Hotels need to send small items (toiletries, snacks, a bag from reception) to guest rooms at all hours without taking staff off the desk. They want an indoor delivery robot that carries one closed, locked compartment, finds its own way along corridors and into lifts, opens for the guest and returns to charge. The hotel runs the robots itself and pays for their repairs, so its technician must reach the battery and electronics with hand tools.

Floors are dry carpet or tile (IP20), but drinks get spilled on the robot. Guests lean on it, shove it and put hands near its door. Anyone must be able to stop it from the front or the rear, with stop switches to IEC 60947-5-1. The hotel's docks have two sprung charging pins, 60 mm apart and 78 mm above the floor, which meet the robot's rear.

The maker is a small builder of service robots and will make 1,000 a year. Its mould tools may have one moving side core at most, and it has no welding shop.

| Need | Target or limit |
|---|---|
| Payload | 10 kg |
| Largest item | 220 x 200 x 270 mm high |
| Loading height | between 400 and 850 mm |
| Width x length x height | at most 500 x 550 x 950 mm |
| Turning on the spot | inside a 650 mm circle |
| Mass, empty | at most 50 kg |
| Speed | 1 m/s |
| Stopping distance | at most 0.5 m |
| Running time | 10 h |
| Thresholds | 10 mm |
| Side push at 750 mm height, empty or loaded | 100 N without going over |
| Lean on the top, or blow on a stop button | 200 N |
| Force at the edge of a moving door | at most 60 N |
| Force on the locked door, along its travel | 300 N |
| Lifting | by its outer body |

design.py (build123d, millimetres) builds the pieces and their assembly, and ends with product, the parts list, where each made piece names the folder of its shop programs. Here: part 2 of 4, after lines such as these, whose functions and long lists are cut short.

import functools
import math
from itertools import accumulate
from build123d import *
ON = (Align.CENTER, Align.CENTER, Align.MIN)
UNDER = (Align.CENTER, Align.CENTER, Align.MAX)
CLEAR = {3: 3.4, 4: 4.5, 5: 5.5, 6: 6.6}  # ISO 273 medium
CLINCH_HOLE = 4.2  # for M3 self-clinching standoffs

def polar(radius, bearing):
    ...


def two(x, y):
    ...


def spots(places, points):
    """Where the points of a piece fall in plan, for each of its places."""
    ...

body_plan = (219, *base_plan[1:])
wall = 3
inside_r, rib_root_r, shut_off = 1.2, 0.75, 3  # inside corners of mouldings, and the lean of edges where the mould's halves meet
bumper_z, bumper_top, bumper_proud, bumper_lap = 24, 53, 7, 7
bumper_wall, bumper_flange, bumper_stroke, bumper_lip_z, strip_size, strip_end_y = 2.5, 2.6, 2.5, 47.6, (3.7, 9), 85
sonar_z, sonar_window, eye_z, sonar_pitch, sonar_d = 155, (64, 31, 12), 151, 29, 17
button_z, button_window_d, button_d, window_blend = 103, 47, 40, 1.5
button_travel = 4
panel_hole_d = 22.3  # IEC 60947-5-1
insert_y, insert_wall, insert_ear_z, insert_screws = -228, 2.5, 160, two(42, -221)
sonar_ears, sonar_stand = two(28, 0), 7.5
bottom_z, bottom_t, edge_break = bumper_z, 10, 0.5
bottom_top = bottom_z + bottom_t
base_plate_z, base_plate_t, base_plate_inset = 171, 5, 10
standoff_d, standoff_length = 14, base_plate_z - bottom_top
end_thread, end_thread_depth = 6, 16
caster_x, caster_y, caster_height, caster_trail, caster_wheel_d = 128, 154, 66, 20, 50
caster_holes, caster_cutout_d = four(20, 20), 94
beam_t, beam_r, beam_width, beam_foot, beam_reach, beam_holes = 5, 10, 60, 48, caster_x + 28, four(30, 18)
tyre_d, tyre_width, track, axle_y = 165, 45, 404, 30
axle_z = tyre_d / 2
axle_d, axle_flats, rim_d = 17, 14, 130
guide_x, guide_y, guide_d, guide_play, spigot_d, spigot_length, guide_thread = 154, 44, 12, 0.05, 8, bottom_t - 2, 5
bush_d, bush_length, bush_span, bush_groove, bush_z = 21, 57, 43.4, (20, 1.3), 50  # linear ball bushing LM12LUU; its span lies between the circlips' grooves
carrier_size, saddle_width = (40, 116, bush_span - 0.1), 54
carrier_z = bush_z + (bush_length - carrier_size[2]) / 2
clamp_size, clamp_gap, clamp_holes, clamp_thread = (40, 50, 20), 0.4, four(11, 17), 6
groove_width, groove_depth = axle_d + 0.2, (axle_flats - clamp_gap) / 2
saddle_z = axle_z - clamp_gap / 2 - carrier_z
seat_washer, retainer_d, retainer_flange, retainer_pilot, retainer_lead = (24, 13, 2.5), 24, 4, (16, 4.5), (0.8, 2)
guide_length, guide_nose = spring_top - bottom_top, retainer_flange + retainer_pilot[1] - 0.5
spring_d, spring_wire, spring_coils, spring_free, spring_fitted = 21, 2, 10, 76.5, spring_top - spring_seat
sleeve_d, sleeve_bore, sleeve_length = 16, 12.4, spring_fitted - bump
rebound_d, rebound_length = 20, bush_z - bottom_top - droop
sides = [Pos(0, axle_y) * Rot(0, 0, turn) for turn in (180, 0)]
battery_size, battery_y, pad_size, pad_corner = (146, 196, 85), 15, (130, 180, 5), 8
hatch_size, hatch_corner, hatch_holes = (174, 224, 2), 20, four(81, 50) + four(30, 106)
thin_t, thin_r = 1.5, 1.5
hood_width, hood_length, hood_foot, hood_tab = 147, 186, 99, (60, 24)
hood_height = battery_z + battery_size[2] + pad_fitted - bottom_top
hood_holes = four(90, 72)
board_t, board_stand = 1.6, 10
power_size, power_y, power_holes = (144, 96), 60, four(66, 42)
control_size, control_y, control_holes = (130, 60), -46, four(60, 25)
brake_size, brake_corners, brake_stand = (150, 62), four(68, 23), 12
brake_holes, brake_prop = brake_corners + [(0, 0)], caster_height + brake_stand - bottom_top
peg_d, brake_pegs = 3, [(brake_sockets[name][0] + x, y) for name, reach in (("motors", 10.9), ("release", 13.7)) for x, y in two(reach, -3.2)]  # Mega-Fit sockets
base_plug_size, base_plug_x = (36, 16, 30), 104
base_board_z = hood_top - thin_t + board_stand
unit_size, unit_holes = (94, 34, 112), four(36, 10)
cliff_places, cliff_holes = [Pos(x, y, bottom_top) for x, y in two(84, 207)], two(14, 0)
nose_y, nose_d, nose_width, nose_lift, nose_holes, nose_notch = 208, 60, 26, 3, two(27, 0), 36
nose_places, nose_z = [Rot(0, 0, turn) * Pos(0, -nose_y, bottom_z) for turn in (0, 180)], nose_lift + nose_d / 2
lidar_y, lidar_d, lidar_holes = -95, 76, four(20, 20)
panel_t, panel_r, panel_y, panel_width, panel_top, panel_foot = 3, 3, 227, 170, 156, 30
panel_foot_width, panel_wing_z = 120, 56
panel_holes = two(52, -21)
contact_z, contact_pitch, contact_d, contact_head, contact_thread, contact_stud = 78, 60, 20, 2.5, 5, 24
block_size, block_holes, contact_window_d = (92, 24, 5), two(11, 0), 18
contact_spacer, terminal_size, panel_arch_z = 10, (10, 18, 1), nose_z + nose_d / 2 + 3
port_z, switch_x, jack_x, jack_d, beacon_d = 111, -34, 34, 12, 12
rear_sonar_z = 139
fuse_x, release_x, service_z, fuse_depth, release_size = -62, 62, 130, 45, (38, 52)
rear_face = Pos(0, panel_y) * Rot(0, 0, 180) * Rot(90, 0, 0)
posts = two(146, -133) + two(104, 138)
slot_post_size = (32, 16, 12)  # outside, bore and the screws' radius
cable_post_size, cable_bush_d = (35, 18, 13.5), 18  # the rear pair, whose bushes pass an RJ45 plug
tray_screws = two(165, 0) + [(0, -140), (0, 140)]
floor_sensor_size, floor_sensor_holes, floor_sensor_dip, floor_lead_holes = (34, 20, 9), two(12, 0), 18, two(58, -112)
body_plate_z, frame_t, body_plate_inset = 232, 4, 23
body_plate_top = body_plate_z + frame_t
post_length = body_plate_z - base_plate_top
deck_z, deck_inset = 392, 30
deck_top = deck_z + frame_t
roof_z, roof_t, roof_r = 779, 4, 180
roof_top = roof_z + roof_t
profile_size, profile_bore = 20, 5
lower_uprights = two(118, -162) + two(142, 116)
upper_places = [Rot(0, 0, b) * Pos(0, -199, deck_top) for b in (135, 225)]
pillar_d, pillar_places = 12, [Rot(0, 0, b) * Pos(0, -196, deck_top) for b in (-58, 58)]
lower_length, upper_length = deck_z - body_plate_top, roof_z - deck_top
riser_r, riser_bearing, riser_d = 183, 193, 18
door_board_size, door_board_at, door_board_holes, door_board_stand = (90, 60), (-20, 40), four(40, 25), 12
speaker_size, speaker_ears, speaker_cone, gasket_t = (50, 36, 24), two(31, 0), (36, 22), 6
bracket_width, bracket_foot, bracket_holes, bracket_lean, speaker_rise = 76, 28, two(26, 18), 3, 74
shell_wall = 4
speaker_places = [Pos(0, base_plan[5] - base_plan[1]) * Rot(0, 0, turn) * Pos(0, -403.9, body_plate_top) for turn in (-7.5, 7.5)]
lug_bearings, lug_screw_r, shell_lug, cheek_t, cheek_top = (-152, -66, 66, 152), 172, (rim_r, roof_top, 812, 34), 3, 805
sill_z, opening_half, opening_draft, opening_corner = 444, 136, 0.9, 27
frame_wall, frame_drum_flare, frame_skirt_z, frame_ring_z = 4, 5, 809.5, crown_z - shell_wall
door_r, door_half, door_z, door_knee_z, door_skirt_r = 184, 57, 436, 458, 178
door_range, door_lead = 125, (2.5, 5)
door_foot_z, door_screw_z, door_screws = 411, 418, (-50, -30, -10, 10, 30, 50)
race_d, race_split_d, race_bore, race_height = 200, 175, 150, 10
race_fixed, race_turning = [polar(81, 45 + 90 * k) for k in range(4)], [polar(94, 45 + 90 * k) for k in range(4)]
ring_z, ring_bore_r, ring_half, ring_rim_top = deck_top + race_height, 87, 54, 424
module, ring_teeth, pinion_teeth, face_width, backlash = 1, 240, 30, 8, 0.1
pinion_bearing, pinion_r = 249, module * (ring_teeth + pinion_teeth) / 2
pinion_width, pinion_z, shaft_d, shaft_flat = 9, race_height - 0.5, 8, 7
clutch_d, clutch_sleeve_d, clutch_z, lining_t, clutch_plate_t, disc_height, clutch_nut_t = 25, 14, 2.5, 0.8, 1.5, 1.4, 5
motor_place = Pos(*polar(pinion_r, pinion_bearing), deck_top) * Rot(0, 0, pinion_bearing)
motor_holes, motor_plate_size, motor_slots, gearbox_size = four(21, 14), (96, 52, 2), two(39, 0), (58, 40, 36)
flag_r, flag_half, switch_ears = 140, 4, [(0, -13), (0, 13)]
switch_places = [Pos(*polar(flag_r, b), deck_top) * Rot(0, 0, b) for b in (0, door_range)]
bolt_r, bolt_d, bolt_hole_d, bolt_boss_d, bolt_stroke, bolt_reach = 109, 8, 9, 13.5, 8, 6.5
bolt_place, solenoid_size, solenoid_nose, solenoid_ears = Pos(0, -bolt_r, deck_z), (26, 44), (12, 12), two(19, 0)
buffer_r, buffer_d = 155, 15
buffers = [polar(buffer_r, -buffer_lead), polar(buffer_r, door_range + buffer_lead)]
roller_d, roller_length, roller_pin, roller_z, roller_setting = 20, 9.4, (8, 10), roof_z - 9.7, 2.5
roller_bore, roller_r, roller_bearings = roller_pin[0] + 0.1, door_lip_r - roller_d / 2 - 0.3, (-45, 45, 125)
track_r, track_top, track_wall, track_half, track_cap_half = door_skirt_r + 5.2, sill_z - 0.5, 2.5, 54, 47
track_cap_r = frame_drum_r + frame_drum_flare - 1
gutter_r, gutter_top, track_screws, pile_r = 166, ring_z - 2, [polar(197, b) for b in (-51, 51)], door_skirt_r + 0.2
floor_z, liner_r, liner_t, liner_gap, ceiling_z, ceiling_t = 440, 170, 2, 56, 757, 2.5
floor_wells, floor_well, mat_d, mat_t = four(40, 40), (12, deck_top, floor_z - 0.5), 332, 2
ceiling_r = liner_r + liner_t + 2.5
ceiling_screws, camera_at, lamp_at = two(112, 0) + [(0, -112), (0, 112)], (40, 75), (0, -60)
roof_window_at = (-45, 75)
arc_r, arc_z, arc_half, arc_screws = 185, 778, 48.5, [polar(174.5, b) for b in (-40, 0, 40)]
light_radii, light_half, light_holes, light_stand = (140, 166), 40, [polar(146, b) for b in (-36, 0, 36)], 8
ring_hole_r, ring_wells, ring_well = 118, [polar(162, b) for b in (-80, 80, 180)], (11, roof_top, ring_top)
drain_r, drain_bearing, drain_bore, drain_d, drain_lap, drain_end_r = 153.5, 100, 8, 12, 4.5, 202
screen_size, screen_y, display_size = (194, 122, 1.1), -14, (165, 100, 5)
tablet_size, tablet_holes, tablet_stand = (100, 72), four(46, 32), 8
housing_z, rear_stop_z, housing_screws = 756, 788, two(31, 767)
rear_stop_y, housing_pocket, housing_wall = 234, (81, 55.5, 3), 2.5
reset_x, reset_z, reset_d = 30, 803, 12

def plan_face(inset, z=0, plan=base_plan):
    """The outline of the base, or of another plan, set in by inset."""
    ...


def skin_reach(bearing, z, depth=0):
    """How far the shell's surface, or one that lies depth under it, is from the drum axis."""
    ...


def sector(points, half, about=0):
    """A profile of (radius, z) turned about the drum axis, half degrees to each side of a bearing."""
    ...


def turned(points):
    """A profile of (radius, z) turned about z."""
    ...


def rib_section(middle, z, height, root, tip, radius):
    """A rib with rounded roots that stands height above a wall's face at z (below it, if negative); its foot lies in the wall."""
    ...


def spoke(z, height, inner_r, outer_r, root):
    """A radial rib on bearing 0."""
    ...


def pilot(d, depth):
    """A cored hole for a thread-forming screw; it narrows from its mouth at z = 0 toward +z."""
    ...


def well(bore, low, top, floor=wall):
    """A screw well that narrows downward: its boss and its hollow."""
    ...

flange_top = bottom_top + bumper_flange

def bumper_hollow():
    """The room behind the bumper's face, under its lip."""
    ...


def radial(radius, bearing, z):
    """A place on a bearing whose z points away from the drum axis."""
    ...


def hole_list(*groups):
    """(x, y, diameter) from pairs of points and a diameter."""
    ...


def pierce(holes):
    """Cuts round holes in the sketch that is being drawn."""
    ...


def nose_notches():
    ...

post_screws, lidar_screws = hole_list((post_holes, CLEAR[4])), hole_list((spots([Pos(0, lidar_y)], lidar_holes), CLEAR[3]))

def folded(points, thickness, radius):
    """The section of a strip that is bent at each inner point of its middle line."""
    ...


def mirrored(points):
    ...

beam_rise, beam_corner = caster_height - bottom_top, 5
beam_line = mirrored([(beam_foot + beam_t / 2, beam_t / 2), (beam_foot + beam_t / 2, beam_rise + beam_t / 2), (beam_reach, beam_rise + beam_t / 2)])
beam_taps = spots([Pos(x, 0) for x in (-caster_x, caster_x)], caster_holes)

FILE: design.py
def make_caster_beam():
    """A stepped beam: its foot lies on the bottom plate, and each raised wing carries a caster. The rear one also carries the brake board."""
    with BuildPart() as beam:
        extrude(Plane.XZ * folded(beam_line, beam_t, beam_r), beam_width / 2, both=True)
        fillet([e for e in beam.edges().filter_by(Axis.Z) if abs(e.center().X) > beam_reach - 1], beam_corner)
        with BuildSketch():
            with Locations(*beam_holes):
                Circle(CLEAR[5] / 2)
            with Locations(*beam_taps):
                Circle(5 / 2)
            with Locations(*brake_corners):
                Circle(CLINCH_HOLE / 2)
            Circle(standoff_d / 2 + 0.5)
            add(Pos(0, caster_y) * nose_notches())
        extrude(amount=beam_rise + beam_t, mode=Mode.SUBTRACT)
    return beam.part


def tapped_rod(d, length):
    with BuildPart() as rod:
        Cylinder(d / 2, length, align=ON)
        chamfer(rod.edges().filter_by(GeomType.CIRCLE), 0.5)
        with Locations(*rod.faces().filter_by(Plane.XY)):
            Hole(end_thread / 2, end_thread_depth)
    return rod.part


def make_standoff():
    return tapped_rod(standoff_d, standoff_length)


def make_guide_post():
    """A length of 12 h6 linear shaft. Its lower spigot fits closely in the bottom plate, and its upper one takes the spring retainer."""
    with BuildPart() as post:
        Cylinder(guide_d / 2, guide_length, align=ON)
        with Locations((0, 0, -spigot_length)):
            Cylinder((spigot_d - guide_play) / 2, spigot_length + guide_length + guide_nose, align=ON)
        rims = post.edges().filter_by(GeomType.CIRCLE)
        chamfer(rims.group_by(SortBy.RADIUS)[-1] + rims.group_by(Axis.Z)[0] + rims.group_by(Axis.Z)[-1], 0.4)
        ends = post.faces().sort_by(Axis.Z)
        with Locations(ends[0], ends[-1]):
            Hole(guide_thread / 2, end_thread_depth)
    return post.part


def make_spring_retainer():
    """Its screw draws the spring down before the base is closed; its tapered pilot then finds the base plate."""
    pilot_r, top, (taper, lead_in) = (retainer_pilot[0] - guide_play) / 2, retainer_flange + retainer_pilot[1], retainer_lead
    with BuildPart() as retainer:
        add(turned([(0, 0), (retainer_d / 2, 0), (retainer_d / 2, retainer_flange), (pilot_r, retainer_flange), (pilot_r, top - lead_in), (pilot_r - taper, top), (0, top)]))
        with Locations(retainer.faces().sort_by(Axis.Z)[0]):
            CounterSinkHole(spigot_d / 2, spigot_d / 2 + 0.6, counter_sink_angle=90)
    return retainer.part


carrier_corner, carrier_tap_depth = 4, 16


def make_wheel_carrier():
    """Two towers for the ball bushings, and between them a saddle that takes the lower flat of the motor's axle."""
    width, length, height = carrier_size
    with BuildPart() as carrier:
        with BuildSketch():
            RectangleRounded(width, length, carrier_corner)
        extrude(amount=height)
        with Locations((0, 0, saddle_z)):
            Box(width, saddle_width, height, align=ON, mode=Mode.SUBTRACT)
            Box(width, groove_width, groove_depth, align=UNDER, mode=Mode.SUBTRACT)
            with Locations(*clamp_holes):
                Hole(clamp_thread / 2, carrier_tap_depth)
        with Locations((0, -guide_y, height), (0, guide_y, height)):
            CounterSinkHole(bush_d / 2, bush_d / 2 + 0.3, counter_sink_angle=90)
    return carrier.part


def make_axle_clamp():
    """It bears on the axle's upper flat and stands clear of the saddle, so that its screws squeeze the axle."""
    width, length, height = clamp_size
    with BuildPart() as clamp:
        with BuildSketch():
            RectangleRounded(width, length, carrier_corner)
        extrude(amount=height)
        Box(width, groove_width, groove_depth, align=ON, mode=Mode.SUBTRACT)
        with Locations(*clamp_holes):
            Hole(CLEAR[clamp_thread] / 2)
    return clamp.part


def tube(outer_d, inner_d, length):
    with BuildPart() as piece:
        with BuildSketch():
            Circle(outer_d / 2)
            Circle(inner_d / 2, mode=Mode.SUBTRACT)
        extrude(amount=length)
    return piece.part


def make_spring():
    return tube(spring_d, spring_d - 2 * spring_wire, spring_fitted)


def make_bump_sleeve():
    return tube(sleeve_d, sleeve_bore, sleeve_length)


def make_rebound_ring():
    return tube(rebound_d, sleeve_bore, rebound_length)


def make_battery_pad():
    with BuildPart() as pad:
        with BuildSketch():
            RectangleRounded(*pad_size[:2], pad_corner)
        extrude(amount=pad_size[2])
    return pad.part


hood_standoffs = spots([Pos(0, power_y - battery_y)], power_holes) + spots([Pos(0, control_y - battery_y)], control_holes)
hood_line = mirrored([((hood_width + thin_t) / 2, hood_height + thin_t / 2), ((hood_width + thin_t) / 2, thin_t / 2), (hood_foot, thin_t / 2)])
hood_tab_line = mirrored([((battery_size[1] + thin_t) / 2 + 0.5, z) for z in (hood_height + thin_t / 2, hood_height - hood_tab[1])])


def make_battery_hood():
    """Holds the pack down on its hatch, stops it at both ends, and carries the two boards of the base."""
    with BuildPart() as hood:
        extrude(Plane.XZ * folded(hood_line, thin_t, thin_r), hood_length / 2, both=True)
        extrude(Plane.YZ * folded(hood_tab_line, thin_t, thin_r), hood_tab[0] / 2, both=True)
        with BuildSketch():
            with Locations(*hood_holes):
                Circle(CLEAR[4] / 2)
            with Locations(*hood_standoffs):
                Circle(CLINCH_HOLE / 2)
        extrude(amount=hood_height + thin_t, mode=Mode.SUBTRACT)
    return hood.part


# Holes in the dock panel's upright, as (x seen from the rear, z, diameter)
panel_cutouts = hole_list((two(contact_pitch / 2, contact_z), contact_window_d), ([(switch_x, port_z), (fuse_x, service_z), (release_x, service_z)], panel_hole_d),
                          ([(jack_x, port_z)], jack_d + 0.2), ([(0, port_z)], beacon_d + 0.2), (two(sonar_pitch / 2, rear_sonar_z), sonar_d + 0.5), ([(x, rear_sonar_z) for x, _ in sonar_ears], CLINCH_HOLE))
panel_line = [(-panel_foot, panel_t / 2), (-panel_t / 2, panel_t / 2), (-panel_t / 2, panel_top - bottom_top)]
panel_arch = (nose_notch + 2, 2 * (panel_arch_z - bottom_top), 4)  # for the tail roller
panel_taps = [(x, contact_z + z) for x, z in block_holes]


def make_dock_panel():
    with BuildPart() as panel:
        extrude(Plane.YZ * folded(panel_line, panel_t, panel_r), panel_foot_width / 2, both=True)
        with Locations((0, -panel_t / 2, panel_wing_z - bottom_top)):
            Box(panel_width, panel_t, panel_top - panel_wing_z, align=ON)
        with Locations(*panel_holes):
            Cylinder(CLEAR[4] / 2, panel_t, align=ON, mode=Mode.SUBTRACT)
        with BuildSketch(Plane.XZ):
            for x, z, d in panel_cutouts + hole_list((panel_taps, 3)):
                with Locations((-x, z - bottom_top)):
                    Circle(d / 2)
        extrude(amount=panel_t, mode=Mode.SUBTRACT)
        with BuildSketch(Plane.XZ):
            RectangleRounded(*panel_arch)
        extrude(amount=panel_foot, mode=Mode.SUBTRACT)
    return panel.part


def make_contact_block():
    with BuildPart() as block:
        with BuildSketch():
            RectangleRounded(*block_size[:2], 6)
            pierce(hole_list((two(contact_pitch / 2, 0), contact_thread + 0.2), (block_holes, CLEAR[3] + 0.2)))
        extrude(amount=block_size[2])
    return block.part


def make_dock_contact():
    """A plated button for the dock's sprung pins; a hexagon spacer holds it, and carries the lead's ring terminal clear of the panel."""
    with BuildPart() as contact:
        Cylinder(contact_d / 2, contact_head, align=ON)
        chamfer(contact.edges().group_by(Axis.Z)[-1], 1)
        Cylinder(contact_thread / 2, contact_stud, align=UNDER)
        chamfer(contact.edges().group_by(Axis.Z)[0], 0.5)
    return contact.part


post_tap_depth = 14


def hollow_post(d, bore, screw_r):
    with BuildPart() as post:
        add(tube(d, bore, post_length))
        chamfer(post.edges().filter_by(GeomType.CIRCLE), 0.5)
        for z, align in ((0, ON), (post_length, UNDER)):
            with Locations((0, -screw_r, z), (0, screw_r, z)):
                Cylinder(4 / 2, post_tap_depth, align=align, mode=Mode.SUBTRACT)
    return post.part


def make_slot_post():
    return hollow_post(*slot_post_size)


def make_cable_post():
    """The harness crosses the lidar slot inside it."""
    return hollow_post(*cable_post_size)


# ---------------------------------------------------------------- body frame and door drive

body_plate_taps = hole_list((spots(speaker_places, bracket_holes), 4))
door_board_standoffs = spots([Pos(*door_board_at)], door_board_holes)


def make_body_plate():
    with BuildPart() as plate:
        with BuildSketch():
            add(plan_face(body_plate_inset, plan=body_plan))
            pierce(hole_list((posts[2:] + floor_lead_holes, cable_bush_d), (lower_uprights, CLEAR[end_thread]), (tray_screws, 4), (door_board_standoffs, CLINCH_HOLE)))
            pierce(body_plate_taps + post_screws)
        extrude(amount=frame_t)
    return plate.part


def profile_outline():
    """The 20 x 20 T-slot section, slot 6."""
    half = profile_size / 2
    side = [(half - 0.6, -half), (half, 0.6 - half), (half, -3.1), (half - 1.8, -3.1), (half - 1.8, -5.5), (half - 3.4, -5.5), (4.1, -3), (4.1, 3), (half - 3.4, 5.5), (half - 1.8, 5.5), (half - 1.8, 3.1), (half, 3.1)]
    return [tuple(round(v, 2) for v in tuple(Vector(p).rotate(Axis.Z, 90 * k))[:2]) for k in range(4) for p in side]


def upright(length):
    with BuildPart() as bar:
        with BuildSketch():
            Polygon(*profile_outline(), align=None)
            Circle(profile_bore / 2, mode=Mode.SUBTRACT)
        extrude(amount=length)
        with Locations(*bar.faces().filter_by(Plane.XY)):
            Hole(end_thread / 2, end_thread_depth)
    return bar.part


def make_lower_upright():
    return upright(lower_length)


def make_upper_upright():
    return upright(upper_length)


def make_pillar():
    """Props the front of the roof plate, behind a jamb and outside the door's path."""
    return tapped_rod(pillar_d, upper_length)


bracket_upright = Pos(0, panel_t / 2, panel_t / 2) * Rot(-bracket_lean, 0, 0)
bracket_line = [tuple((bracket_upright * Pos(0, 0, rise)).position)[1:] for rise in (speaker_rise + speaker_size[1] / 2, 0)] + [(bracket_foot, panel_t / 2)]
speaker_seat = bracket_upright * Pos(0, -panel_t / 2, speaker_rise) * Rot(90, 0, 0)


def make_speaker_bracket():
    """It leans with the shell's front, which squeezes the speaker's gasket by 25 to 40 % all round."""
    with BuildPart() as bracket:
        extrude(Plane.YZ * folded(bracket_line, panel_t, panel_r), bracket_width / 2, both=True)
        with Locations(*bracket_holes):
            Cylinder(CLEAR[4] / 2, panel_t, align=ON, mode=Mode.SUBTRACT)
        with BuildSketch(Plane(speaker_seat)):
            with Locations(*speaker_ears):
                Circle(3 / 2)
        extrude(amount=-panel_t, mode=Mode.SUBTRACT)
    return bracket.part


def make_speaker_gasket():
    with BuildPart() as gasket:
        with BuildSketch():
            RectangleRounded(*speaker_size[:2], pad_corner)
            RectangleRounded(*speaker_cone, pad_corner, mode=Mode.SUBTRACT)
        extrude(amount=gasket_t)
    return gasket.part


deck_taps = hole_list((floor_wells + track_screws, 4), (spots([motor_place], motor_slots) + spots([bolt_place], solenoid_ears), 4), (spots(switch_places, switch_ears), 3))


def make_deck():
    with BuildPart() as deck:
        with BuildSketch():
            add(plan_face(deck_inset, plan=body_plan))
            with Locations(Pos(0, 0, -deck_top) * motor_place):
                RectangleRounded(gearbox_size[0] + 3, gearbox_size[1] + 5, 3, mode=Mode.SUBTRACT)
            pierce(hole_list((lower_uprights + spots(upper_places + pillar_places, [(0, 0)]), CLEAR[end_thread]), (race_fixed + buffers, CLEAR[4]), ([polar(riser_r, riser_bearing)], riser_d + 4),
                             (spots(switch_places, [(0, 0)]), 10), ([(0, -bolt_r)], solenoid_nose[0] + 0.2)))
            pierce(deck_taps)
        extrude(amount=frame_t)
    return deck.part


def make_motor_plate():
    """Its slots run toward the drum axis, to set the backlash."""
    with BuildPart() as plate:
        with BuildSketch():
            RectangleRounded(*motor_plate_size[:2], 5)
            with Locations(*motor_slots):
                SlotOverall(CLEAR[4] + 5, CLEAR[4], rotation=90, mode=Mode.SUBTRACT)
            pierce(hole_list((motor_holes, CLEAR[4]), ([(0, 0)], shaft_d + 6)))
        extrude(amount=motor_plate_size[2])
    return plate.part


def gear_outline(teeth, first, last, play):
    """Edges of the 20 degree involute teeth first to last; tooth 0 points along +x."""
    pitch_r = module * teeth / 2
    base_r, root_r, tip_r = pitch_r * math.cos(math.radians(20)), pitch_r - 1.25 * module, pitch_r + module
    involute = lambda r: math.tan(a := math.acos(min(base_r / r, 1))) - a
    half = lambda r: (math.pi * module / 2 - play) / (2 * pitch_r) + involute(pitch_r) - involute(r)
    point = lambda r, a: Vector(r * math.cos(a), r * math.sin(a))
    edges = []
    for k in range(first, last + 1):
        middle, pitch = 2 * math.pi * k / teeth, 2 * math.pi / teeth
        up, down = ([point(r, middle + way * half(r)) for r in (root_r, pitch_r, tip_r)] for way in (-1, 1))
        edges += [Edge.make_three_point_arc(*up), Edge.make_line(up[2], down[2]), Edge.make_three_point_arc(*reversed(down)), Edge.make_line(down[0], point(root_r, middle + pitch - half(root_r)))]
    return edges


def make_pinion():
    """It runs free on the torque limiter's sleeve, and is driven through its two faces."""
    with BuildPart() as pinion:
        extrude(Face(Wire(gear_outline(pinion_teeth, 0, pinion_teeth - 1, backlash))), pinion_width, dir=(0, 0, 1))
        Hole(clutch_sleeve_d / 2, 2 * pinion_width)
    return pinion.part


ring_gear_r = module * ring_teeth / 2 - 4.5
nut_r, nut_trap = door_skirt_r - 2 * wall + 0.4, (5.8, 2.7)


def make_door_ring(drilled=True):
    """One moulding on the turntable bearing: a toothed sector at the rear, and an arm whose rim carries the door."""
    rim_r, web_top, rib_top = door_skirt_r - wall, ring_z + wall, ring_z + face_width
    per_degree = ring_teeth / 360
    with BuildPart() as ring:
        add(turned([(ring_bore_r, ring_z), (ring_gear_r + 1.05, ring_z), (ring_gear_r + 1, web_top), (ring_gear_r + 0.9, rib_top), (ring_gear_r - 0.9, rib_top), (ring_gear_r - 1, web_top, inside_r), (ring_bore_r, web_top)]))
        teeth = gear_outline(ring_teeth, round((pinion_bearing - door_range - 100) * per_degree), round((pinion_bearing - 80) * per_degree), backlash)
        start, end = teeth[0] @ 0, teeth[-1] @ 1
        inner = [p.normalized() * ring_gear_r for p in (end, teeth[len(teeth) // 2] @ 0, start)]
        extrude(Pos(0, 0, ring_z) * Face(Wire([*teeth, Edge.make_line(end, inner[0]), Edge.make_three_point_arc(*inner), Edge.make_line(inner[2], start)])), face_width, dir=(0, 0, 1))
        add(sector([(ring_gear_r, ring_z), (rim_r, ring_z), (rim_r - 0.2, ring_rim_top), (rim_r - 2.8, ring_rim_top), (rim_r - 3, web_top, inside_r),
                    (ring_gear_r + 1, web_top, inside_r), (ring_gear_r + 0.9, rib_top), (ring_gear_r, rib_top)], ring_half))
        rib = spoke(web_top, face_width, ring_gear_r, rim_r - 2, 2.2)
        add([Rot(0, 0, bearing) * rib for bearing in (1.2 - ring_half, -20, 20, ring_half - 1.2)])
        # A trap behind the rim for each of the door's nuts
        for bearing in door_screws:
            with BuildSketch(Plane.XY.offset(web_top)):
                with Locations(Rot(0, 0, bearing) * Pos(0, 1.8 - nut_r)):
                    Rectangle(nut_trap[0] + 4, nut_trap[1] + 3.5)
            extrude(amount=door_screw_z + 4 - web_top, taper=0.6)
            with BuildSketch(Plane.XY.offset(web_top)):
                with Locations(Rot(0, 0, bearing) * Pos(0, nut_trap[1] / 2 + 0.06 - nut_r)):
                    Rectangle(nut_trap[0] - 0.2, nut_trap[1])
            extrude(amount=ring_rim_top - web_top, taper=-0.6, mode=Mode.SUBTRACT)
            with BuildSketch(Plane.XY.offset(web_top)):
                with Locations(Rot(0, 0, bearing) * Pos(0, nut_trap[1] / 2 - nut_r)):
                    Rectangle(1.8, nut_trap[1] + 1)
            extrude(amount=door_screw_z - 3.2 - web_top, taper=0.6)
        # The eye for the bolt
        with Locations((0, -bolt_r, ring_z)):
            Cone(bolt_boss_d / 2 + 0.1, bolt_boss_d / 2, face_width, align=ON)
            Cone(bolt_hole_d / 2, bolt_hole_d / 2 + 0.1, face_width, align=ON, mode=Mode.SUBTRACT)
        # The flag for the two slotted switches
        add(sector([(flag_r - 0.8, ring_z - 7), (flag_r + 0.8, ring_z - 7), (flag_r + 1, ring_z), (flag_r - 1, ring_z)], flag_half))
        with Locations(*[(x, y, ring_z) for x, y in race_turning]):
            Cylinder(CLEAR[4] / 2, wall, align=ON, mode=Mode.SUBTRACT)
        if drilled:
            with Locations(*[radial(rim_r, b, door_screw_z) for b in door_screws]):
                Cylinder(CLEAR[3] / 2, 20, mode=Mode.SUBTRACT)
    return ring.part


roof_taps = hole_list(([polar(lug_screw_r, b) for b in lug_bearings] + ring_wells, 4), (arc_screws, 3))
roof_standoffs = light_holes + tablet_holes


def make_roof_plate():
    with BuildPart() as plate:
        with BuildSketch() as flat:
            Circle(roof_r)
            with Locations(*[Pos(0, 0, -deck_top) * place * Pos(0, 10) for place in upper_places]):
                RectangleRounded(profile_size + 4, profile_size + 20, 5)
            with Locations(*[Pos(0, 0, -deck_top) * place * Pos(0, 10) for place in pillar_places]):
                RectangleRounded(pillar_d + 6, pillar_d + 24, 5)
            with Locations(Rot(0, 0, riser_bearing) * Pos(0, -riser_r)):
                SlotOverall(2 * riser_d + 20, riser_d + 4, rotation=90, mode=Mode.SUBTRACT)
            fillet([v for v in flat.vertices() if abs(math.hypot(v.X, v.Y) - roof_r) < 0.01 and abs(v.Y) > 1], 3)
            pierce(hole_list((spots(upper_places + pillar_places, [(0, 0)]), CLEAR[end_thread]), (ceiling_screws, 4), (roof_standoffs, CLINCH_HOLE), ([roof_window_at], 26)))
            pierce(roof_taps)
            # Each roller is set to the door's lip from above, with the door fitted
            with Locations(*[Rot(0, 0, b) * Pos(0, -roller_r) for b in roller_bearings]):
                SlotOverall(CLEAR[4] + 2 * roller_setting, CLEAR[4], rotation=90, mode=Mode.SUBTRACT)
        extrude(amount=roof_t)
    return plate.part


def make_roller():
    with BuildPart() as roller:
        add(tube(roller_d, roller_bore, roller_length))
        chamfer(roller.edges().filter_by(GeomType.CIRCLE), 0.5)
    return roller.part


# ---------------------------------------------------------------- cargo compartment


def spokes(z, height, inner_r, outer_r, count):
    """Radial ribs that stand height above z (below it, if negative)."""
    rib = spoke(z, height, inner_r, outer_r, 1.9)
    return [Rot(0, 0, 360 * k / count) * rib for k in range(count)]


def hoop(radius, z, height):
    """A round rib that stands height above z (below it, if negative)."""
    return turned(rib_section(radius, z, height, 1.9, 1.6, inside_r))


def make_cargo_floor():
    """Stands still on four wells inside the turntable bearing; its lip holds spills and takes the liner."""
    under, edge_r = floor_z - wall, liner_r + liner_t
    with BuildPart() as floor:
        add(turned([(0, under), (edge_r, under), (edge_r, floor_z), (liner_r - 0.05, floor_z), (liner_r - 0.15, floor_z + 8), (liner_r - 2.5, floor_z + 8), (liner_r - 2.7, floor_z, inside_r), (0, floor_z)]))
        add(spokes(under, -11, 28, 158, 12))
        add([hoop(radius, under, -11.5) for radius in (28, 100, 158)])
        boss, hollow = well(*floor_well)
        with Locations(*floor_wells):
            add(boss)
            add(hollow, mode=Mode.SUBTRACT)
            with Locations((0, 0, deck_top)):
                Cylinder(CLEAR[4] / 2, wall, align=ON, mode=Mode.SUBTRACT)
    return floor.part


def track_step(way):
    """The leaning plane under each end of the track's cap, where the draft of its wall turns round."""
    return Plane(Rot(0, 0, way * track_cap_half) * Pos(0, 0, track_top - track_wall) * Rot(0, way * (90 - shut_off), 0))

def make_door_track():
    """Fills the gap between the frame's sill and the door, and carries the outer pile strip; the gutter at its foot catches drips."""
    foot_r, floor, under = track_r - 0.7, deck_top + track_wall, track_top - track_wall
    with BuildPart() as door_track:
        add(sector([(gutter_r, deck_top), (foot_r + track_wall, deck_top), (track_r + track_wall, under), (track_r + track_wall - 0.1, track_top), (track_r, track_top), (foot_r, floor, inside_r),
                    (gutter_r + 2.1, floor, inside_r), (gutter_r + 2, gutter_top), (gutter_r + 0.15, gutter_top)], track_half))
        add(sector([(track_r + 1, deck_top), (foot_r + track_wall, deck_top), (track_r + track_wall, under, inside_r), (track_cap_r, under), (track_cap_r - 0.05, track_top), (track_r + 1, track_top)], track_cap_half))
        for way in (-1, 1):
            end = sector([(track_r + 0.5, deck_top), (track_r + track_wall + 0.5, deck_top), (track_r + track_wall, under), (track_r + 0.5, under)], (track_half - track_cap_half) / 2, way * (track_half + track_cap_half) / 2)
            add(end.split(track_step(way)))
        with BuildSketch(Plane.XY.offset(floor)):
            with Locations(*[Rot(0, 0, way * (track_half - 1)) * Pos(0, -(gutter_r + track_r + 1.5) / 2) for way in (-1, 1)]):
                Rectangle(2, track_r - gutter_r - 0.5)
        extrude(amount=gutter_top - floor - 0.3, taper=1)
        with BuildSketch(Plane.XY.offset(deck_top)):
            for x, y in track_screws:
                with Locations(Pos(x, y) * Rot(0, 0, math.degrees(math.atan2(x, -y))) * Pos(0, 3.5)):
                    RectangleRounded(14, 20, 1)
            pierce(hole_list((track_screws, CLEAR[4])))
        extrude(amount=track_wall)
    return door_track.part


def make_floor_mat():
    with BuildPart() as mat:
        Cylinder(mat_d / 2, mat_t, align=ON)
    return mat.part


def make_liner():
    with BuildPart() as liner:
        add(sector([(liner_r, floor_z), (liner_r + liner_t, floor_z), (liner_r + liner_t, ceiling_z), (liner_r, ceiling_z)], 180 - liner_gap, 180))
    return liner.part


def make_ceiling():
    """The groove in its rim holds the liner's head both ways."""
    top, back_r, lip_z = ceiling_z + ceiling_t, liner_r + liner_t, ceiling_z - 6
    with BuildPart() as ceiling:
        add(turned([(0, ceiling_z), (liner_r - 2.5, ceiling_z), (liner_r - 2.3, lip_z), (liner_r - 0.8, lip_z), (liner_r - 0.1, ceiling_z),
                    (back_r + 0.1, ceiling_z), (back_r + 0.8, lip_z), (ceiling_r - 0.2, lip_z), (ceiling_r, top), (0, top)]))
        add(spokes(top, 5, 20, ceiling_screws[1][0] - 3, 4))
        add(hoop(20, top, 5.5))
        with Locations(*ceiling_screws):
            add(turned([(0, top), (3.7, top), (3.5, roof_z), (0, roof_z)]))
            add(Pos(0, 0, roof_z) * Rot(180, 0, 0) * pilot(2.8, roof_z - top), mode=Mode.SUBTRACT)
        with Locations((*camera_at, ceiling_z), (lamp_at[0] - 70, lamp_at[1], ceiling_z)):
            Cylinder(4.2, ceiling_t, align=ON, mode=Mode.SUBTRACT)
    return ceiling.part


# ---------------------------------------------------------------- circuit boards


def board(size, holes, pegs=()):
    with BuildPart() as bare:
        with BuildSketch():
            RectangleRounded(*size, 3)
            pierce(hole_list((holes, 3.2), (pegs, peg_d)))
        extrude(amount=board_t)
    return bare.part


def make_power_board():
    return board(power_size, power_holes)


def make_control_board():
    return board(control_size, control_holes)


def make_brake_board():
    return board(brake_size, brake_holes, brake_pegs)


def make_door_board():
    return board(door_board_size, door_board_holes)


def make_light_board():
    with BuildPart() as bare:
        add(sector([(light_radii[0], 0), (light_radii[1], 0), (light_radii[1], board_t), (light_radii[0], board_t)], light_half))
        with Locations(*light_holes):
            Hole(3.2 / 2)
    return bare.part


# ---------------------------------------------------------------- bought parts

HEADS = {"ISO4762": {4: (7, 4), 5: (8.5, 5), 6: (10, 6)}, "ISO7380": {3: (5.7, 1.65), 4: (7.6, 2.2), 5: (9.5, 2.75), 6: (10.5, 3.3)}, "TAPPING": {2.9: (5.5, 2.4), 3.5: (6.6, 2.9)}}


@functools.cache
def make_screw(standard, d, length):
    head_d, head_h = HEADS[standard][d]
    tip = (0.1 * d, 0.8 * d) if standard == "TAPPING" else (0.39 * d, 0.12 * d)
    head = [(head_d / 2, 0.9 * head_h), (0.45 * head_d, head_h)] if standard == "ISO4762" else [(head_d / 2, 0.25 * head_h), (0.42 * head_d, 0.65 * head_h), (0.27 * head_d, head_h)]
    with BuildPart() as screw:
        add(turned([(0, -length), (tip[0], -length), (d / 2, tip[1] - length), (d / 2, 0), (head_d / 2, 0), *head, (0, head_h)]))
        with BuildSketch(Plane.XY.offset(head_h)):
            RegularPolygon(0.24 * head_d if standard == "ISO4762" else 0.2 * head_d, 6)
        extrude(amount=-0.55 * head_h, mode=Mode.SUBTRACT)
    return screw.part


def make_nut(d, flats, height):
    with BuildPart() as nut:
        with BuildSketch():
            RegularPolygon(flats / 2, 6, major_radius=False)
            Circle(d / 2, mode=Mode.SUBTRACT)
        extrude(amount=height)
    return nut.part


set_screw_length = 8


def make_set_screw():
    return turned([(0, -set_screw_length), (1.55, -set_screw_length), (2, 0.5 - set_screw_length), (2, 0), (1, 0), (1, -2), (0, -2)])


def make_roller_pin():
    """It hangs from z = 0."""
    d, length = roller_pin
    return turned([(2, 0), (d / 2, 0), (d / 2, -length), (d / 2 + 2, -length), (d / 2 + 2, -length - 3), (0, -length - 3), (0, -length), (2, -length)])


def make_ball_bushing():
    groove_d, groove_w = bush_groove
    with BuildPart() as bushing:
        add(tube(bush_d, guide_d + guide_play, bush_length))
        chamfer(bushing.edges().filter_by(GeomType.CIRCLE).group_by(SortBy.RADIUS)[-1], 0.5)
        with Locations((0, 0, (bush_length - bush_span) / 2 - groove_w), (0, 0, (bush_length + bush_span) / 2)):
            add(tube(bush_d + 1, groove_d, groove_w), mode=Mode.SUBTRACT)
    return bushing.part


def make_circlip():
    """It grips the bottom of its groove."""
    with BuildPart() as clip:
        add(tube(bush_d + 4, bush_groove[0] - 0.2, 1.2))
        with Locations((bush_d / 2, 0)):
            Box(8, 2, 4, mode=Mode.SUBTRACT)
    return clip.part


def make_ring_terminal():
    """Its insulated barrel points along +x."""
    ring_d, reach, thickness = terminal_size
    with BuildPart() as terminal:
        with BuildSketch():
            Circle(ring_d / 2)
            Rectangle(reach / 2, 3, align=(Align.MIN, Align.CENTER))
            Circle(contact_thread / 2 + 0.15, mode=Mode.SUBTRACT)
        extrude(amount=thickness)
        with Locations(Pos(reach, 0, 2.4) * Rot(0, 90, 0)):
            Cylinder(2.6, reach / 2 + 1, align=UNDER)
    return terminal.part


# The torque limiter's stack, counted from the gearmotor's face
clutch_plate_z = pinion_z + pinion_width + lining_t
clutch_nut_z = clutch_plate_z + clutch_plate_t + 2 * disc_height
clutch_top, clutch_screw_z, clutch_flats = clutch_nut_z + clutch_nut_t + 1.5, (clutch_z + pinion_z - lining_t) / 2, 12


def make_clutch_hub():
    sleeve_r, flange_top = (clutch_sleeve_d - guide_play) / 2, pinion_z - lining_t
    with BuildPart() as hub:
        add(turned([(shaft_d / 2, clutch_z), (clutch_d / 2, clutch_z), (clutch_d / 2, flange_top), (sleeve_r, flange_top), (sleeve_r, clutch_plate_z + clutch_plate_t),
                    (clutch_sleeve_d / 2, clutch_plate_z + clutch_plate_t), (clutch_sleeve_d / 2, clutch_top), (shaft_d / 2, clutch_top)]))
        with Locations((clutch_flats / 2 + 1, 0, clutch_plate_z - 0.3)):
            Box(2, clutch_sleeve_d, clutch_top, align=ON, mode=Mode.SUBTRACT)
        with Locations(Pos(0, 0, clutch_screw_z) * Rot(0, 90, 0)):
            Cylinder(4 / 2, clutch_d, align=ON, mode=Mode.SUBTRACT)
    return hub.part


def make_clutch_plate():
    """Keyed to the flat of the hub's sleeve."""
    with BuildPart() as plate:
        add(tube(clutch_d, clutch_sleeve_d + 0.2, clutch_plate_t))
        with Locations((clutch_flats / 2 + 1.1, 0)):
            Box(2, 9, clutch_plate_t, align=ON)
    return plate.part


def make_disc_spring():
    """As fitted, 0.15 lower than free: 200 N."""
    bore_r, rim_r, thickness = clutch_sleeve_d / 2 + 0.1, clutch_d / 2, 0.7
    return turned([(rim_r - 0.4, 0), (rim_r, 0), (rim_r, thickness), (bore_r + 0.4, disc_height), (bore_r, disc_height), (bore_r, disc_height - thickness)])


def make_bush(d, bore, length, flange):
    """Its flange lies on z = 0."""
    return turned([(bore / 2, -length), (d / 2 - 0.4, -length), (d / 2, 0.8 - length), (d / 2, 0), (flange[0] / 2, 0), (flange[0] / 2, flange[1]), (bore / 2, flange[1])])


def make_grommet():
    bore, hole = riser_d / 2, riser_d / 2 + 2
    return turned([(bore, -1.5), (hole + 1.5, -1.5), (hole + 1.5, 0), (hole, 0), (hole, frame_t), (hole + 1.5, frame_t), (hole + 1.5, frame_t + 1.5), (bore, frame_t + 1.5)])


def make_buffer():
    return turned([(2, 0), (buffer_d / 2, 0), (buffer_d / 2, 20), (0, 20), (0, 8), (2, 8)])


# The hub motor lies along z, which points outward; its origin is the middle of the tyre
axle_start, hub_bearings, stator_d, stator_slots, stator_z = guide_x - carrier_size[0] / 2 - track / 2, (-24, 9), 112, 27, (-9, 11)
stator_yoke_d, stator_tooth, stator_shoe, stator_mouth = 76, 6, 2, 2  # parallel teeth under pole shoes


def make_hub_axle():
    with BuildPart() as axle:
        with Locations((0, 0, axle_start)):
            Cylinder(axle_d / 2, 19 - axle_start, align=ON)
            Cylinder(4, 20, align=ON, mode=Mode.SUBTRACT)
            with Locations(*two(axle_flats / 2 + 2, 0)):
                Box(4, axle_d, carrier_size[0] + 0.2, align=ON, mode=Mode.SUBTRACT)
    return axle.part


def make_hub_stator():
    with BuildPart() as stator:
        with BuildSketch(Plane.XY.offset(stator_z[0])):
            Circle(stator_d / 2)
            Circle(stator_d / 2 - stator_shoe, mode=Mode.SUBTRACT)
            with PolarLocations((stator_d - stator_shoe) / 2, stator_slots):
                Rectangle(2 * stator_shoe, stator_mouth, mode=Mode.SUBTRACT)
            with PolarLocations((stator_d - stator_shoe) / 2, stator_slots, 180 / stator_slots):
                Rectangle((stator_d - stator_yoke_d) / 2, stator_tooth, align=(Align.MAX, Align.CENTER))
            Circle(stator_yoke_d / 2)
            Circle(axle_d / 2, mode=Mode.SUBTRACT)
        extrude(amount=stator_z[1] - stator_z[0])
        with Locations((0, 0, 7)):
            Cylinder(30, 10, align=ON, mode=Mode.SUBTRACT)
    return stator.part


def make_hub_winding():
    """The end turns on one face of the stator."""
    return turned([(38, 0), (53, 0), (53, 3), (51, 4.5), (40, 4.5), (38, 3)])


def make_hub_encoder():
    return tube(62, axle_d + 4, board_t)


def make_hub_magnets():
    with BuildPart() as magnets:
        with BuildSketch(Plane.XY.offset(stator_z[0] - 1)):
            Circle(rim_d / 2 - 5)
            Circle(stator_d / 2 + 0.6, mode=Mode.SUBTRACT)
            with PolarLocations(stator_d / 2 + 1, 30):
                Rectangle(4, 1, mode=Mode.SUBTRACT)
        extrude(amount=stator_z[1] - stator_z[0] + 2)
    return magnets.part


def make_hub_rotor():
    rim = rim_d / 2
    return turned([(rim - 5, -17), (rim, -17), (rim, 21), (rim - 8, 21), (rim - 12, 19.5), (26, 19.5), (22, 22), (0, 22), (0, 20), (15, 20), (15, 19), (17.5, 19), (17.5, 9), (22, 9), (24, 17), (rim - 5, 17)])


def make_hub_cover():
    rim = rim_d / 2
    with BuildPart() as cover:
        add(turned([(9, -26), (22, -26), (26, -20), (rim - 8, -20), (rim - 6, -21), (rim, -21), (rim, -17), (22, -17), (22, -14), (17.5, -14), (17.5, -24), (15, -24), (15, -24.6), (9, -24.6)]))
        with Locations((0, 0, -21)), PolarLocations(rim - 3, 6):
            Cylinder(2.7, 1.4, align=UNDER)
    return cover.part


def make_tyre():
    with BuildPart() as tyre:
        with BuildSketch(Plane.XZ) as section:
            with Locations(((rim_d + tyre_d) / 4, 0)):
                Rectangle((tyre_d - rim_d) / 2, tyre_width)
            fillet(section.vertices().group_by(Axis.X)[-1], 8)
            with Locations(*[(tyre_d / 2, z) for z in (-11, -4, 4, 11)]):
                Rectangle(3, 1.6, mode=Mode.SUBTRACT)
        revolve(axis=Axis.Z)
        with PolarLocations(rim_d / 2 + 6, 30):
            Cylinder(3, tyre_width, mode=Mode.SUBTRACT)
    return tyre.part


def make_caster_plate():
    """Its top face is z = 0; the kingpin hangs under it."""
    with BuildPart() as plate:
        with BuildSketch():
            RectangleRounded(52, 52, 5)
            pierce(hole_list((caster_holes, CLEAR[5])))
        extrude(amount=-2.5)
        add(turned([(0, -2.5), (18, -2.5), (18, -6), (5, -6), (5, -11.1), (9, -11.1), (9, -13), (0, -13)]))
    return plate.part


caster_axle_z = caster_wheel_d / 2 - caster_height


def make_caster_fork():
    with BuildPart() as fork:
        with BuildSketch(Plane.YZ):
            with BuildLine():
                Polyline((caster_trail - 6, caster_axle_z - 4), (-11, -15), (-11, -8), (12, -8), (caster_trail + 7, caster_axle_z))
                TangentArc((caster_trail + 7, caster_axle_z), (caster_trail - 6, caster_axle_z - 4), tangent=(0.4, -1))
            make_face()
        extrude(amount=13.5, both=True)
        with Locations((0, 0, -11)):
            Box(22, 80, 60, align=UNDER, mode=Mode.SUBTRACT)
        with Locations((0, 0, -11)):
            Cylinder(18, 4.95, align=ON)
        Cylinder(5.05, 24, mode=Mode.SUBTRACT)
        with Locations(Pos(0, caster_trail, caster_axle_z) * Rot(0, 90, 0)):
            Cylinder(3, 29)
    return fork.part


def roller_wheel(d, width, bore, hub):
    with BuildPart() as wheel:
        add(tube(d, bore, width).moved(Pos(0, 0, -width / 2)))
        fillet(wheel.edges().filter_by(GeomType.CIRCLE).group_by(SortBy.RADIUS)[-1], width / 4)
        add(tube(bore + 6, bore, hub).moved(Pos(0, 0, -hub / 2)))
    return wheel.part


def make_nose_bracket():
    """Two angles and the axle; z = 0 is the underside of the bottom plate."""
    axle_z = nose_z - bottom_z
    with BuildPart() as bracket:
        Box(2 * nose_holes[1][0] + 12, 20, 2, align=UNDER)
        Box(nose_notch - 2, 20, axle_z + 7, align=ON)
        Box(nose_width + 2, 22, nose_d, mode=Mode.SUBTRACT)
        with Locations(Pos(0, 0, axle_z) * Rot(0, 90, 0)):
            Cylinder(3, nose_notch - 2)
        with Locations(*nose_holes):
            Hole(CLEAR[4] / 2)
    return bracket.part


def make_omni_wheel():
    count, waist, row_z = 5, 6, nose_width / 2 - 6.5
    half = nose_d / 2 * math.sin(math.pi / count * 0.68)
    with BuildPart(mode=Mode.PRIVATE) as barrel:
        with BuildSketch():
            with BuildLine():
                end = waist - nose_d / 2 + math.sqrt(nose_d**2 / 4 - half**2)
                ThreePointArc((end, -half), (waist, 0), (end, half))
                Polyline((end, half), (0, half), (0, -half), (end, -half))
            make_face()
        revolve(axis=Axis.Y)
    with BuildPart() as wheel:
        Cylinder(nose_d / 2 - waist - 1, nose_width - 3)
        Cylinder(6, nose_width + 1.8)
        for way in (-1, 1):
            with Locations((0, 0, way * row_z)), PolarLocations(nose_d / 2 - waist, count, start_angle=(way + 1) * 90 / count):
                add(barrel.part)
        Hole(6.05 / 2)
    return wheel.part


def block(size, radius, taps=(), d=4, depth=8):
    """A case that stands on z = 0, with tapped holes in its underside."""
    with BuildPart() as case:
        with BuildSketch():
            RectangleRounded(*size[:2], radius)
        extrude(amount=size[2])
        for x, y in taps:
            with Locations((x, y)):
                Cylinder(d / 2, depth, align=ON, mode=Mode.SUBTRACT)
    return case.part


socket_recess, battery_plug_z = (36, 24, 16), 40
battery_plugs = [(x, (battery_size[1] - socket_recess[1]) / 2, battery_plug_z) for x in (46, 63)]  # power, data


def make_battery():
    """Its two plugs stand upright in a recess, so that they pass the hatch with the pack; a grip is sunk in its underside."""
    with BuildPart() as pack:
        add(block(battery_size, 5))
        with Locations((51, battery_size[1] / 2, socket_recess[2])):
            Box(socket_recess[0], 2 * socket_recess[1], battery_size[2], align=ON, mode=Mode.SUBTRACT)
        for (x, y, z), width in zip(battery_plugs, (16, 6)):
            with Locations((x, y, z)):
                Box(width, 8, z - socket_recess[2], align=UNDER)
        Box(80, 56, 18, align=ON, mode=Mode.SUBTRACT)
        Box(80, 16, 3, align=ON)
    return pack.part


unit_plug = (12, 20, 10)
unit_ports = [(x, -unit_size[1] / 2 - unit_plug[1], z) for z in (102, 86) for x in (-15, 0, 15)] + [(0, -unit_size[1] / 2 - unit_plug[1], 70)]


def make_unit():
    """A finned case with seven keyed plugs, which face the free room ahead: the servo driver, and the computer."""
    with BuildPart() as unit:
        add(block(unit_size, 2, unit_holes))
        with Locations((0, 0, 46)), GridLocations(9, unit_size[1], 9, 2):
            Box(5, 10, 60, mode=Mode.SUBTRACT)
        with Locations(*unit_ports):
            Box(*unit_plug, align=(Align.CENTER, Align.MIN, Align.CENTER))
    return unit.part


def make_lidar():
    with BuildPart() as lidar:
        add(turned([(0, 0), (lidar_d / 2, 0), (lidar_d / 2, 17), (lidar_d / 2 - 3, 20), (33, 20), (32, 37), (30, 39), (0, 39)]))
        with Locations(*lidar_holes):
            Cylinder(3 / 2, 6, align=ON, mode=Mode.SUBTRACT)
        Box(12, 7, 3, align=UNDER)
    return lidar.part


def make_sonar():
    """Two transducers on a sealed module; z = 0 is the face of its ears."""
    with BuildPart() as sonar:
        with BuildSketch():
            RectangleRounded(2 * sonar_ears[1][0] + 9, 22, 3)
            pierce(hole_list((sonar_ears, CLEAR[3] - 0.2)))
        extrude(amount=-2)
        Box(44, 20, 10, align=UNDER)
        with Locations(*two(sonar_pitch / 2, 0)):
            Cylinder(sonar_d / 2, 11, align=ON)
    return sonar.part


def make_cliff_sensor():
    with BuildPart() as sensor:
        with BuildSketch():
            RectangleRounded(2 * cliff_holes[1][0] + 8, 14, 3)
            pierce(hole_list((cliff_holes, CLEAR[3])))
        extrude(amount=2)
        Box(18, 14, 10, align=ON)
        Cylinder(5, 3, align=UNDER)
    return sensor.part


def make_floor_sensor():
    """It hangs from z = 0, above the lidar's beam, and looks ahead and down over the base's shoulder."""
    width, length, height = floor_sensor_size
    with BuildPart() as sensor:
        with BuildSketch(Plane.YZ):
            Polygon((-length / 2, 0), (height * math.tan(math.radians(floor_sensor_dip)) - length / 2, -height), (length / 2, -height), (length / 2, 0), align=None)
        extrude(amount=width / 2, both=True)
        with Locations(*floor_sensor_holes):
            Hole(3 / 2, 6.5)
        with Locations(Pos(0, -length / 2) * Rot(floor_sensor_dip, 0, 0) * Pos(0, 0, -height / 2)):
            Box(12, 1, 5, mode=Mode.SUBTRACT)
    return sensor.part


def panel_part(thread_d, flange_d, depth, front=(), thread=12):
    """A threaded barrel whose flange bears on the panel's face at z = 0."""
    return turned([(0, -depth), (thread_d / 2 - 1, -depth), (thread_d / 2 - 1, -thread), (thread_d / 2, -thread), (thread_d / 2, 0), (flange_d / 2, 0), (flange_d / 2, 1.5), (flange_d / 2 - 1, 2.5), *(front or [(0, 2.5)])])


def make_release_switch():
    """Its body bears on the back of the panel at z = 0; its neck and wing knob pass through."""
    body_d, depth = release_size
    with BuildPart() as switch:
        add(turned([(0, -depth), (body_d / 2, -depth), (body_d / 2, 0), (11, 0), (11, 8), (0, 8)]))
        add(Pos(0, 0, 8) * block((6, 19, 10), 2.5))
    return switch.part


def make_board_prop():
    """Its stud points down from z = 0."""
    with BuildPart() as prop:
        add(make_nut(3, 5.5, brake_prop))
        with Locations((0, 0, -6)):
            Cylinder(3 / 2, brake_prop - 2, align=ON)
    return prop.part


armature, armature_z = (12, 16), -10


def make_solenoid():
    """Its flange lies under z = 0, and its nose guides the bolt through the deck."""
    (body_d, length), (nose_d, nose_length) = solenoid_size, solenoid_nose
    with BuildPart() as solenoid:
        with BuildSketch():
            SlotOverall(2 * solenoid_ears[1][0] + 12, body_d + 2)
            pierce(hole_list((solenoid_ears, CLEAR[4])))
        extrude(amount=-2)
        Cylinder(body_d / 2, length, align=UNDER)
        Cylinder(nose_d / 2, nose_length, align=ON)
        Hole(bolt_d / 2 + 0.05)
        with Locations((0, 0, armature_z)):
            Cylinder(armature[0] / 2 + 0.1, armature[1] + bolt_stroke, align=UNDER, mode=Mode.SUBTRACT)
    return solenoid.part


def make_door_bolt():
    """As it stands locked. With the shell off, the knob on its tail draws it by hand."""
    tip, tail, r = ring_z + bolt_reach - deck_z, -solenoid_size[1] - 6, bolt_d / 2
    with BuildPart() as bolt:
        add(turned([(0, tail - 3), (7, tail - 3), (7, tail), (r, tail), (r, tip), (0, tip)]))
        fillet(bolt.edges().group_by(Axis.Z)[-1], 1)
        with Locations((0, 0, armature_z)):
            Cylinder(armature[0] / 2, armature[1], align=UNDER)
    return bolt.part


def make_drain_elbow():
    """It stands on z = 0; its socket grips the top ring's spigot, and its leg points along -y."""
    height, leg = drain_d + drain_lap, Pos(0, 0, drain_d / 2) * Rot(90, 0, 0)
    with BuildPart() as elbow:
        Cylinder(drain_d / 2 + 2, height, align=ON)
        with Locations(leg):
            Cylinder(drain_d / 2 - 0.05, drain_end_r - drain_r, align=ON)
            Cylinder(drain_bore / 2, drain_end_r - drain_r, align=ON, mode=Mode.SUBTRACT)
        with Locations((0, 0, height)):
            CounterSinkHole(drain_d / 2 - 0.5, drain_d / 2 + 0.5, height - 1.8, counter_sink_angle=90)
    return elbow.part


def make_stop_cap():
    with BuildPart() as cap:
        with BuildSketch(Plane.XZ):
            with BuildLine():
                Polyline((0, 13), (0, -button_travel), (7, -button_travel), (7, 2.5 + button_travel), (button_d / 2, 2.5 + button_travel), (button_d / 2, 10))
                RadiusArc((button_d / 2, 10), (0, 13), -68)
            make_face()
        revolve(axis=Axis.Z)
    return cap.part


def make_bump_strip(way):
    """A ribbon switch in the bumper's hollow, 0.3 off the cover's wall; way: -1 the front one, 1 the rear one."""
    thickness, height = strip_size
    with BuildPart() as strip:
        extrude(plan_face(-bumper_proud, flange_top + 0.5), height, dir=(0, 0, 1))
        add(bumper_hollow(), mode=Mode.INTERSECT)
        extrude(plan_face(bumper_wall + thickness - bumper_proud + 0.1, flange_top), 2 * height, dir=(0, 0, 1), mode=Mode.SUBTRACT)
        split(bisect_by=Plane((0, way * strip_end_y, 0), z_dir=(0, way, 0)))
    return strip.part


def make_speaker():
    with BuildPart() as speaker:
        add(block(speaker_size, 6))
        with BuildSketch():
            SlotOverall(2 * speaker_ears[1][0] + 10, 10)
            pierce(hole_list((speaker_ears, CLEAR[3])))
        extrude(amount=2)
        with BuildSketch(Plane.XY.offset(speaker_size[2])):
            SlotOverall(*speaker_cone)
        extrude(amount=-3, taper=45, mode=Mode.SUBTRACT)
    return speaker.part


def make_race(turning):
    split_r, lift = race_split_d / 2, 1
    with BuildPart() as race:
        if turning:
            add(turned([(split_r + 0.05, lift), (race_d / 2, lift), (race_d / 2, race_height), (split_r + 0.05, race_height), (split_r + 0.05, 6.55), (split_r + 1.55, 5), (split_r + 0.05, 3.45)]))
        else:
            add(turned([(race_bore / 2, 0), (split_r, 0), (split_r, 3.5), (split_r + 1.5, 5), (split_r, 6.5), (split_r, race_height - lift), (race_bore / 2, race_height - lift)]))
        with Locations(*(race_turning if turning else race_fixed)):
            Hole(4 / 2)
    return race.part


gearmotor_can = (31, 70, -21)


def make_gearmotor():
    """Worm gearbox, motor and encoder; z = 0 is the mounting face."""
    can_d, can_length, can_z = gearmotor_can
    with BuildPart() as motor:
        Box(*gearbox_size, align=UNDER)
        fillet(motor.edges().filter_by(Axis.Z), 3)
        with Locations(Pos(gearbox_size[0] / 2, 0, can_z) * Rot(0, 90, 0)):
            Cylinder(can_d / 2 - 1, can_length, align=ON)
        with Locations(*motor_holes):
            Hole(4 / 2, 9)
        Hole(shaft_d / 2 + 0.05, 20)
        with Locations((0, 0, -20)):
            Cylinder(14, 8, align=UNDER, mode=Mode.SUBTRACT)
    return motor.part


def make_gearmotor_shaft():
    with BuildPart() as shaft:
        add(turned([(0, -27.95), (13.5, -27.95), (13.5, -20.05), (shaft_d / 2 - 0.01, -20.05), (shaft_d / 2 - 0.01, 25.5), (shaft_d / 2 - 0.5, 26), (0, 26)]))
        with Locations((shaft_flat - shaft_d / 2 + 2, 0, 1)):
            Box(4, shaft_d, 30, align=ON, mode=Mode.SUBTRACT)
    return shaft.part


def make_slot_switch():
    with BuildPart() as switch:
        with BuildSketch():
            SlotOverall(2 * switch_ears[1][1] + 7, 7, rotation=90)
            pierce(hole_list((switch_ears, CLEAR[3])))
        extrude(amount=2)
        Box(7, 15, 8, align=ON)
        with Locations((0, 0, 1)):
            Box(7, 6, 9, align=ON, mode=Mode.SUBTRACT)
        Box(5, 6, 5, align=UNDER)
    return switch.part


brush_z, brush_length, brush_y, brush_lean = 444.5, 329.5, -117.1, 1.15


def make_brush_strip():
    """Its back is taped behind a jamb, and z runs along it."""
    with BuildPart() as brush:
        with BuildSketch():
            Polygon((0, -20), (2, -20), (2, -9), (3, 0), (0.6, -2.9), (0, -9), align=None)
        extrude(amount=brush_length)
    return brush.part


def make_floor_pile():
    """On the cargo floor's lip."""
    return sector([(liner_r - 0.05, floor_z), (pile_r, floor_z), (pile_r, floor_z + 6), (liner_r - 0.12, floor_z + 6)], track_half)


def make_track_pile():
    return sector([(pile_r, track_top - 6), (track_r - 0.1, track_top - 6), (track_r, track_top), (pile_r, track_top)], track_half)


def make_camera():
    with BuildPart() as camera:
        add(block((24, 24, 7), 2))
        Cylinder(4, 3.5, align=UNDER)
    return camera.part


def make_touchscreen():
    """z = 0 is the back of the cover glass."""
    with BuildPart() as screen:
        add(block(screen_size, 2))
        Box(*display_size, align=UNDER)
    return screen.part


tablet_ports = {"power": (-24, 36), "net": (-8, 36), "left": (8, 36), "right": (24, 36), "camera": (-50, 18), "lamp": (-50, 4), "aerial 1": (-50, -14), "aerial 2": (50, -14), "aerial 3": (50, 14), "light": (0, -36), "display": (-24, -36)}


def make_screen_computer():
    with BuildPart() as computer:
        add(board(tablet_size, tablet_holes))
        with Locations((0, 0, board_t)):
            Box(40, 36, 8, align=ON)
            for x, y in tablet_ports.values():
                with Locations((x - math.copysign(4, x) * (abs(x) > 40), y - math.copysign(4, y) * (abs(y) > 30))):
                    Box(8, 8, 7, align=ON)
    return computer.part


# ---------------------------------------------------------------- assembly

FLIP, UP_TO_FRONT, UP_TO_SIDE = Rot(180, 0, 0), Rot(90, 0, 0), Rot(0, 90, 0)


def at(points, z, turn=Pos()):
    return [Pos(p[0], p[1], z) * turn for p in points]


def on(places, points, z=0, turn=Pos()):
    return [place * Pos(x, y, z) * turn for place in places for x, y in points]


def copies(name, first, last=None):
    """Names of the copies 1 to first, or first to last."""
    return [f"{name}-{k}" for k in (range(first, last + 1) if last else range(1, first + 1))]


def put(pieces, way, travel):
    return {"put": [pieces] if isinstance(pieces, str) else pieces, "from": [round(v, 4) for v in way], "travel": travel}


def tapped(points, d, pitch, start, end, male=False):
    return [{"male": male, "d": d, "pitch": pitch, "from": [x, y, start], "to": [x, y, end]} for x, y in points]


def z_of(place):
    return tuple(Plane(place).z_dir)


def point_on(place, x, y, z):
    return (place * Pos(x, y, z)).position


def lead(d, *corners, finish="black rubber"):
    """A cable on the chassis along straight runs, each corner rounded to 3.6 diameters."""
    corners = [Vector(corner) for corner in corners]
    runs = [(b - a).normalized() for a, b in zip(corners, corners[1:])]
    through = [(corners[0], runs[0])]
    for corner, before, after in zip(corners[1:], runs, runs[1:]):
        radius, half = 3.6 * d, math.radians(before.get_angle(after)) / 2
        middle = corner + (after - before).normalized() * radius * (1 / math.cos(half) - 1)
        through += [(corner - before * radius * math.tan(half), before), *[(middle, (before + after).normalized())] * (half > 0.3), (corner + after * radius * math.tan(half), after)]
    through.append((corners[-1], runs[-1]))
    return {"d": d, "finish": finish, "through": [["chassis", [round(v, 2) for v in point], [round(v, 3) for v in way]] for point, way in through]}


def twin(d, *corners):
    """A red and a black wire, side by side."""
    return [lead(d, *(Vector(corner) + (way * d / 2, way * d / 2, 0) for corner in corners), finish=finish) for way, finish in ((-1, "red rubber"), (1, "black rubber"))]


if __name__ == "__main__":
    hubs = [side * Pos(track / 2, 0, axle_z) * UP_TO_SIDE for side in sides]
    carriers = [side * Pos(guide_x, 0, carrier_z) for side in sides]
    clamps = [side * Pos(guide_x, 0, axle_z + clamp_gap / 2) for side in sides]
    hood_place, hatch_place = Pos(0, battery_y, bottom_top), Pos(0, battery_y, bottom_z - hatch_size[2])
    power_place, control_place = Pos(0, power_y, base_board_z), Pos(0, control_y, base_board_z)
    door_board_place = Pos(*door_board_at, body_plate_z + door_board_stand)
    brake_place = Pos(0, caster_y, caster_height + brake_stand)
    base_plug_places = at(two(base_plug_x, caster_y), caster_height + beam_t)
    plug_places = at(two(32, -140), base_plate_z, FLIP) + at([(x, 140) for x in (-58, -41, -24)], body_plate_top) + [Pos(30, 140, roof_top)]
    front_sonar = Pos(0, insert_y + insert_wall + sonar_stand, eye_z) * UP_TO_FRONT
    rear_sonar = rear_face * Pos(0, rear_sonar_z, -8)
    block_place = rear_face * Pos(0, contact_z)
    studs = on([block_place], two(contact_pitch / 2, 0), 0, FLIP)
    terminals = [stud * Pos(0, 0, contact_spacer) * Rot(0, 0, turn) for stud, turn in zip(studs, (0, 180))]
    stop_places = [Pos(0, insert_y, button_z) * UP_TO_FRONT, Pos(0, rear_stop_y, rear_stop_z) * Rot(0, 0, 180) * UP_TO_FRONT]
    switch_place, jack_place, beacon_place = (rear_face * Pos(x, port_z) for x in (switch_x, jack_x, 0))
    fuse_place, release_place = rear_face * Pos(fuse_x, service_z), rear_face * Pos(release_x, service_z, -panel_t)
    reset_place = Pos(reset_x, rear_stop_y, reset_z) * Rot(0, 0, 180) * UP_TO_FRONT
    speakers = [place * speaker_seat for place in speaker_places]
    pinion_place = motor_place * Pos(0, 0, pinion_z)
    brush_x = opening_half + frame_wall + (brush_z - sill_z) * math.tan(math.radians(opening_draft))
    brush_places = [Pos(way * brush_x, brush_y, brush_z) * Rot(0, way * opening_draft, 0) * Rot(-brush_lean, 0, 0) * turn for way, turn in ((1, Pos()), (-1, Pos(0, 0, brush_length) * Rot(0, 180, 0)))]
    housing_screw_y = min(polar(skin_reach(b := 180 - math.degrees(math.atan2(housing_screws[1][0] + 2, 197)), housing_screws[0][1] + 2.6, shell_wall), b)[1], 200)
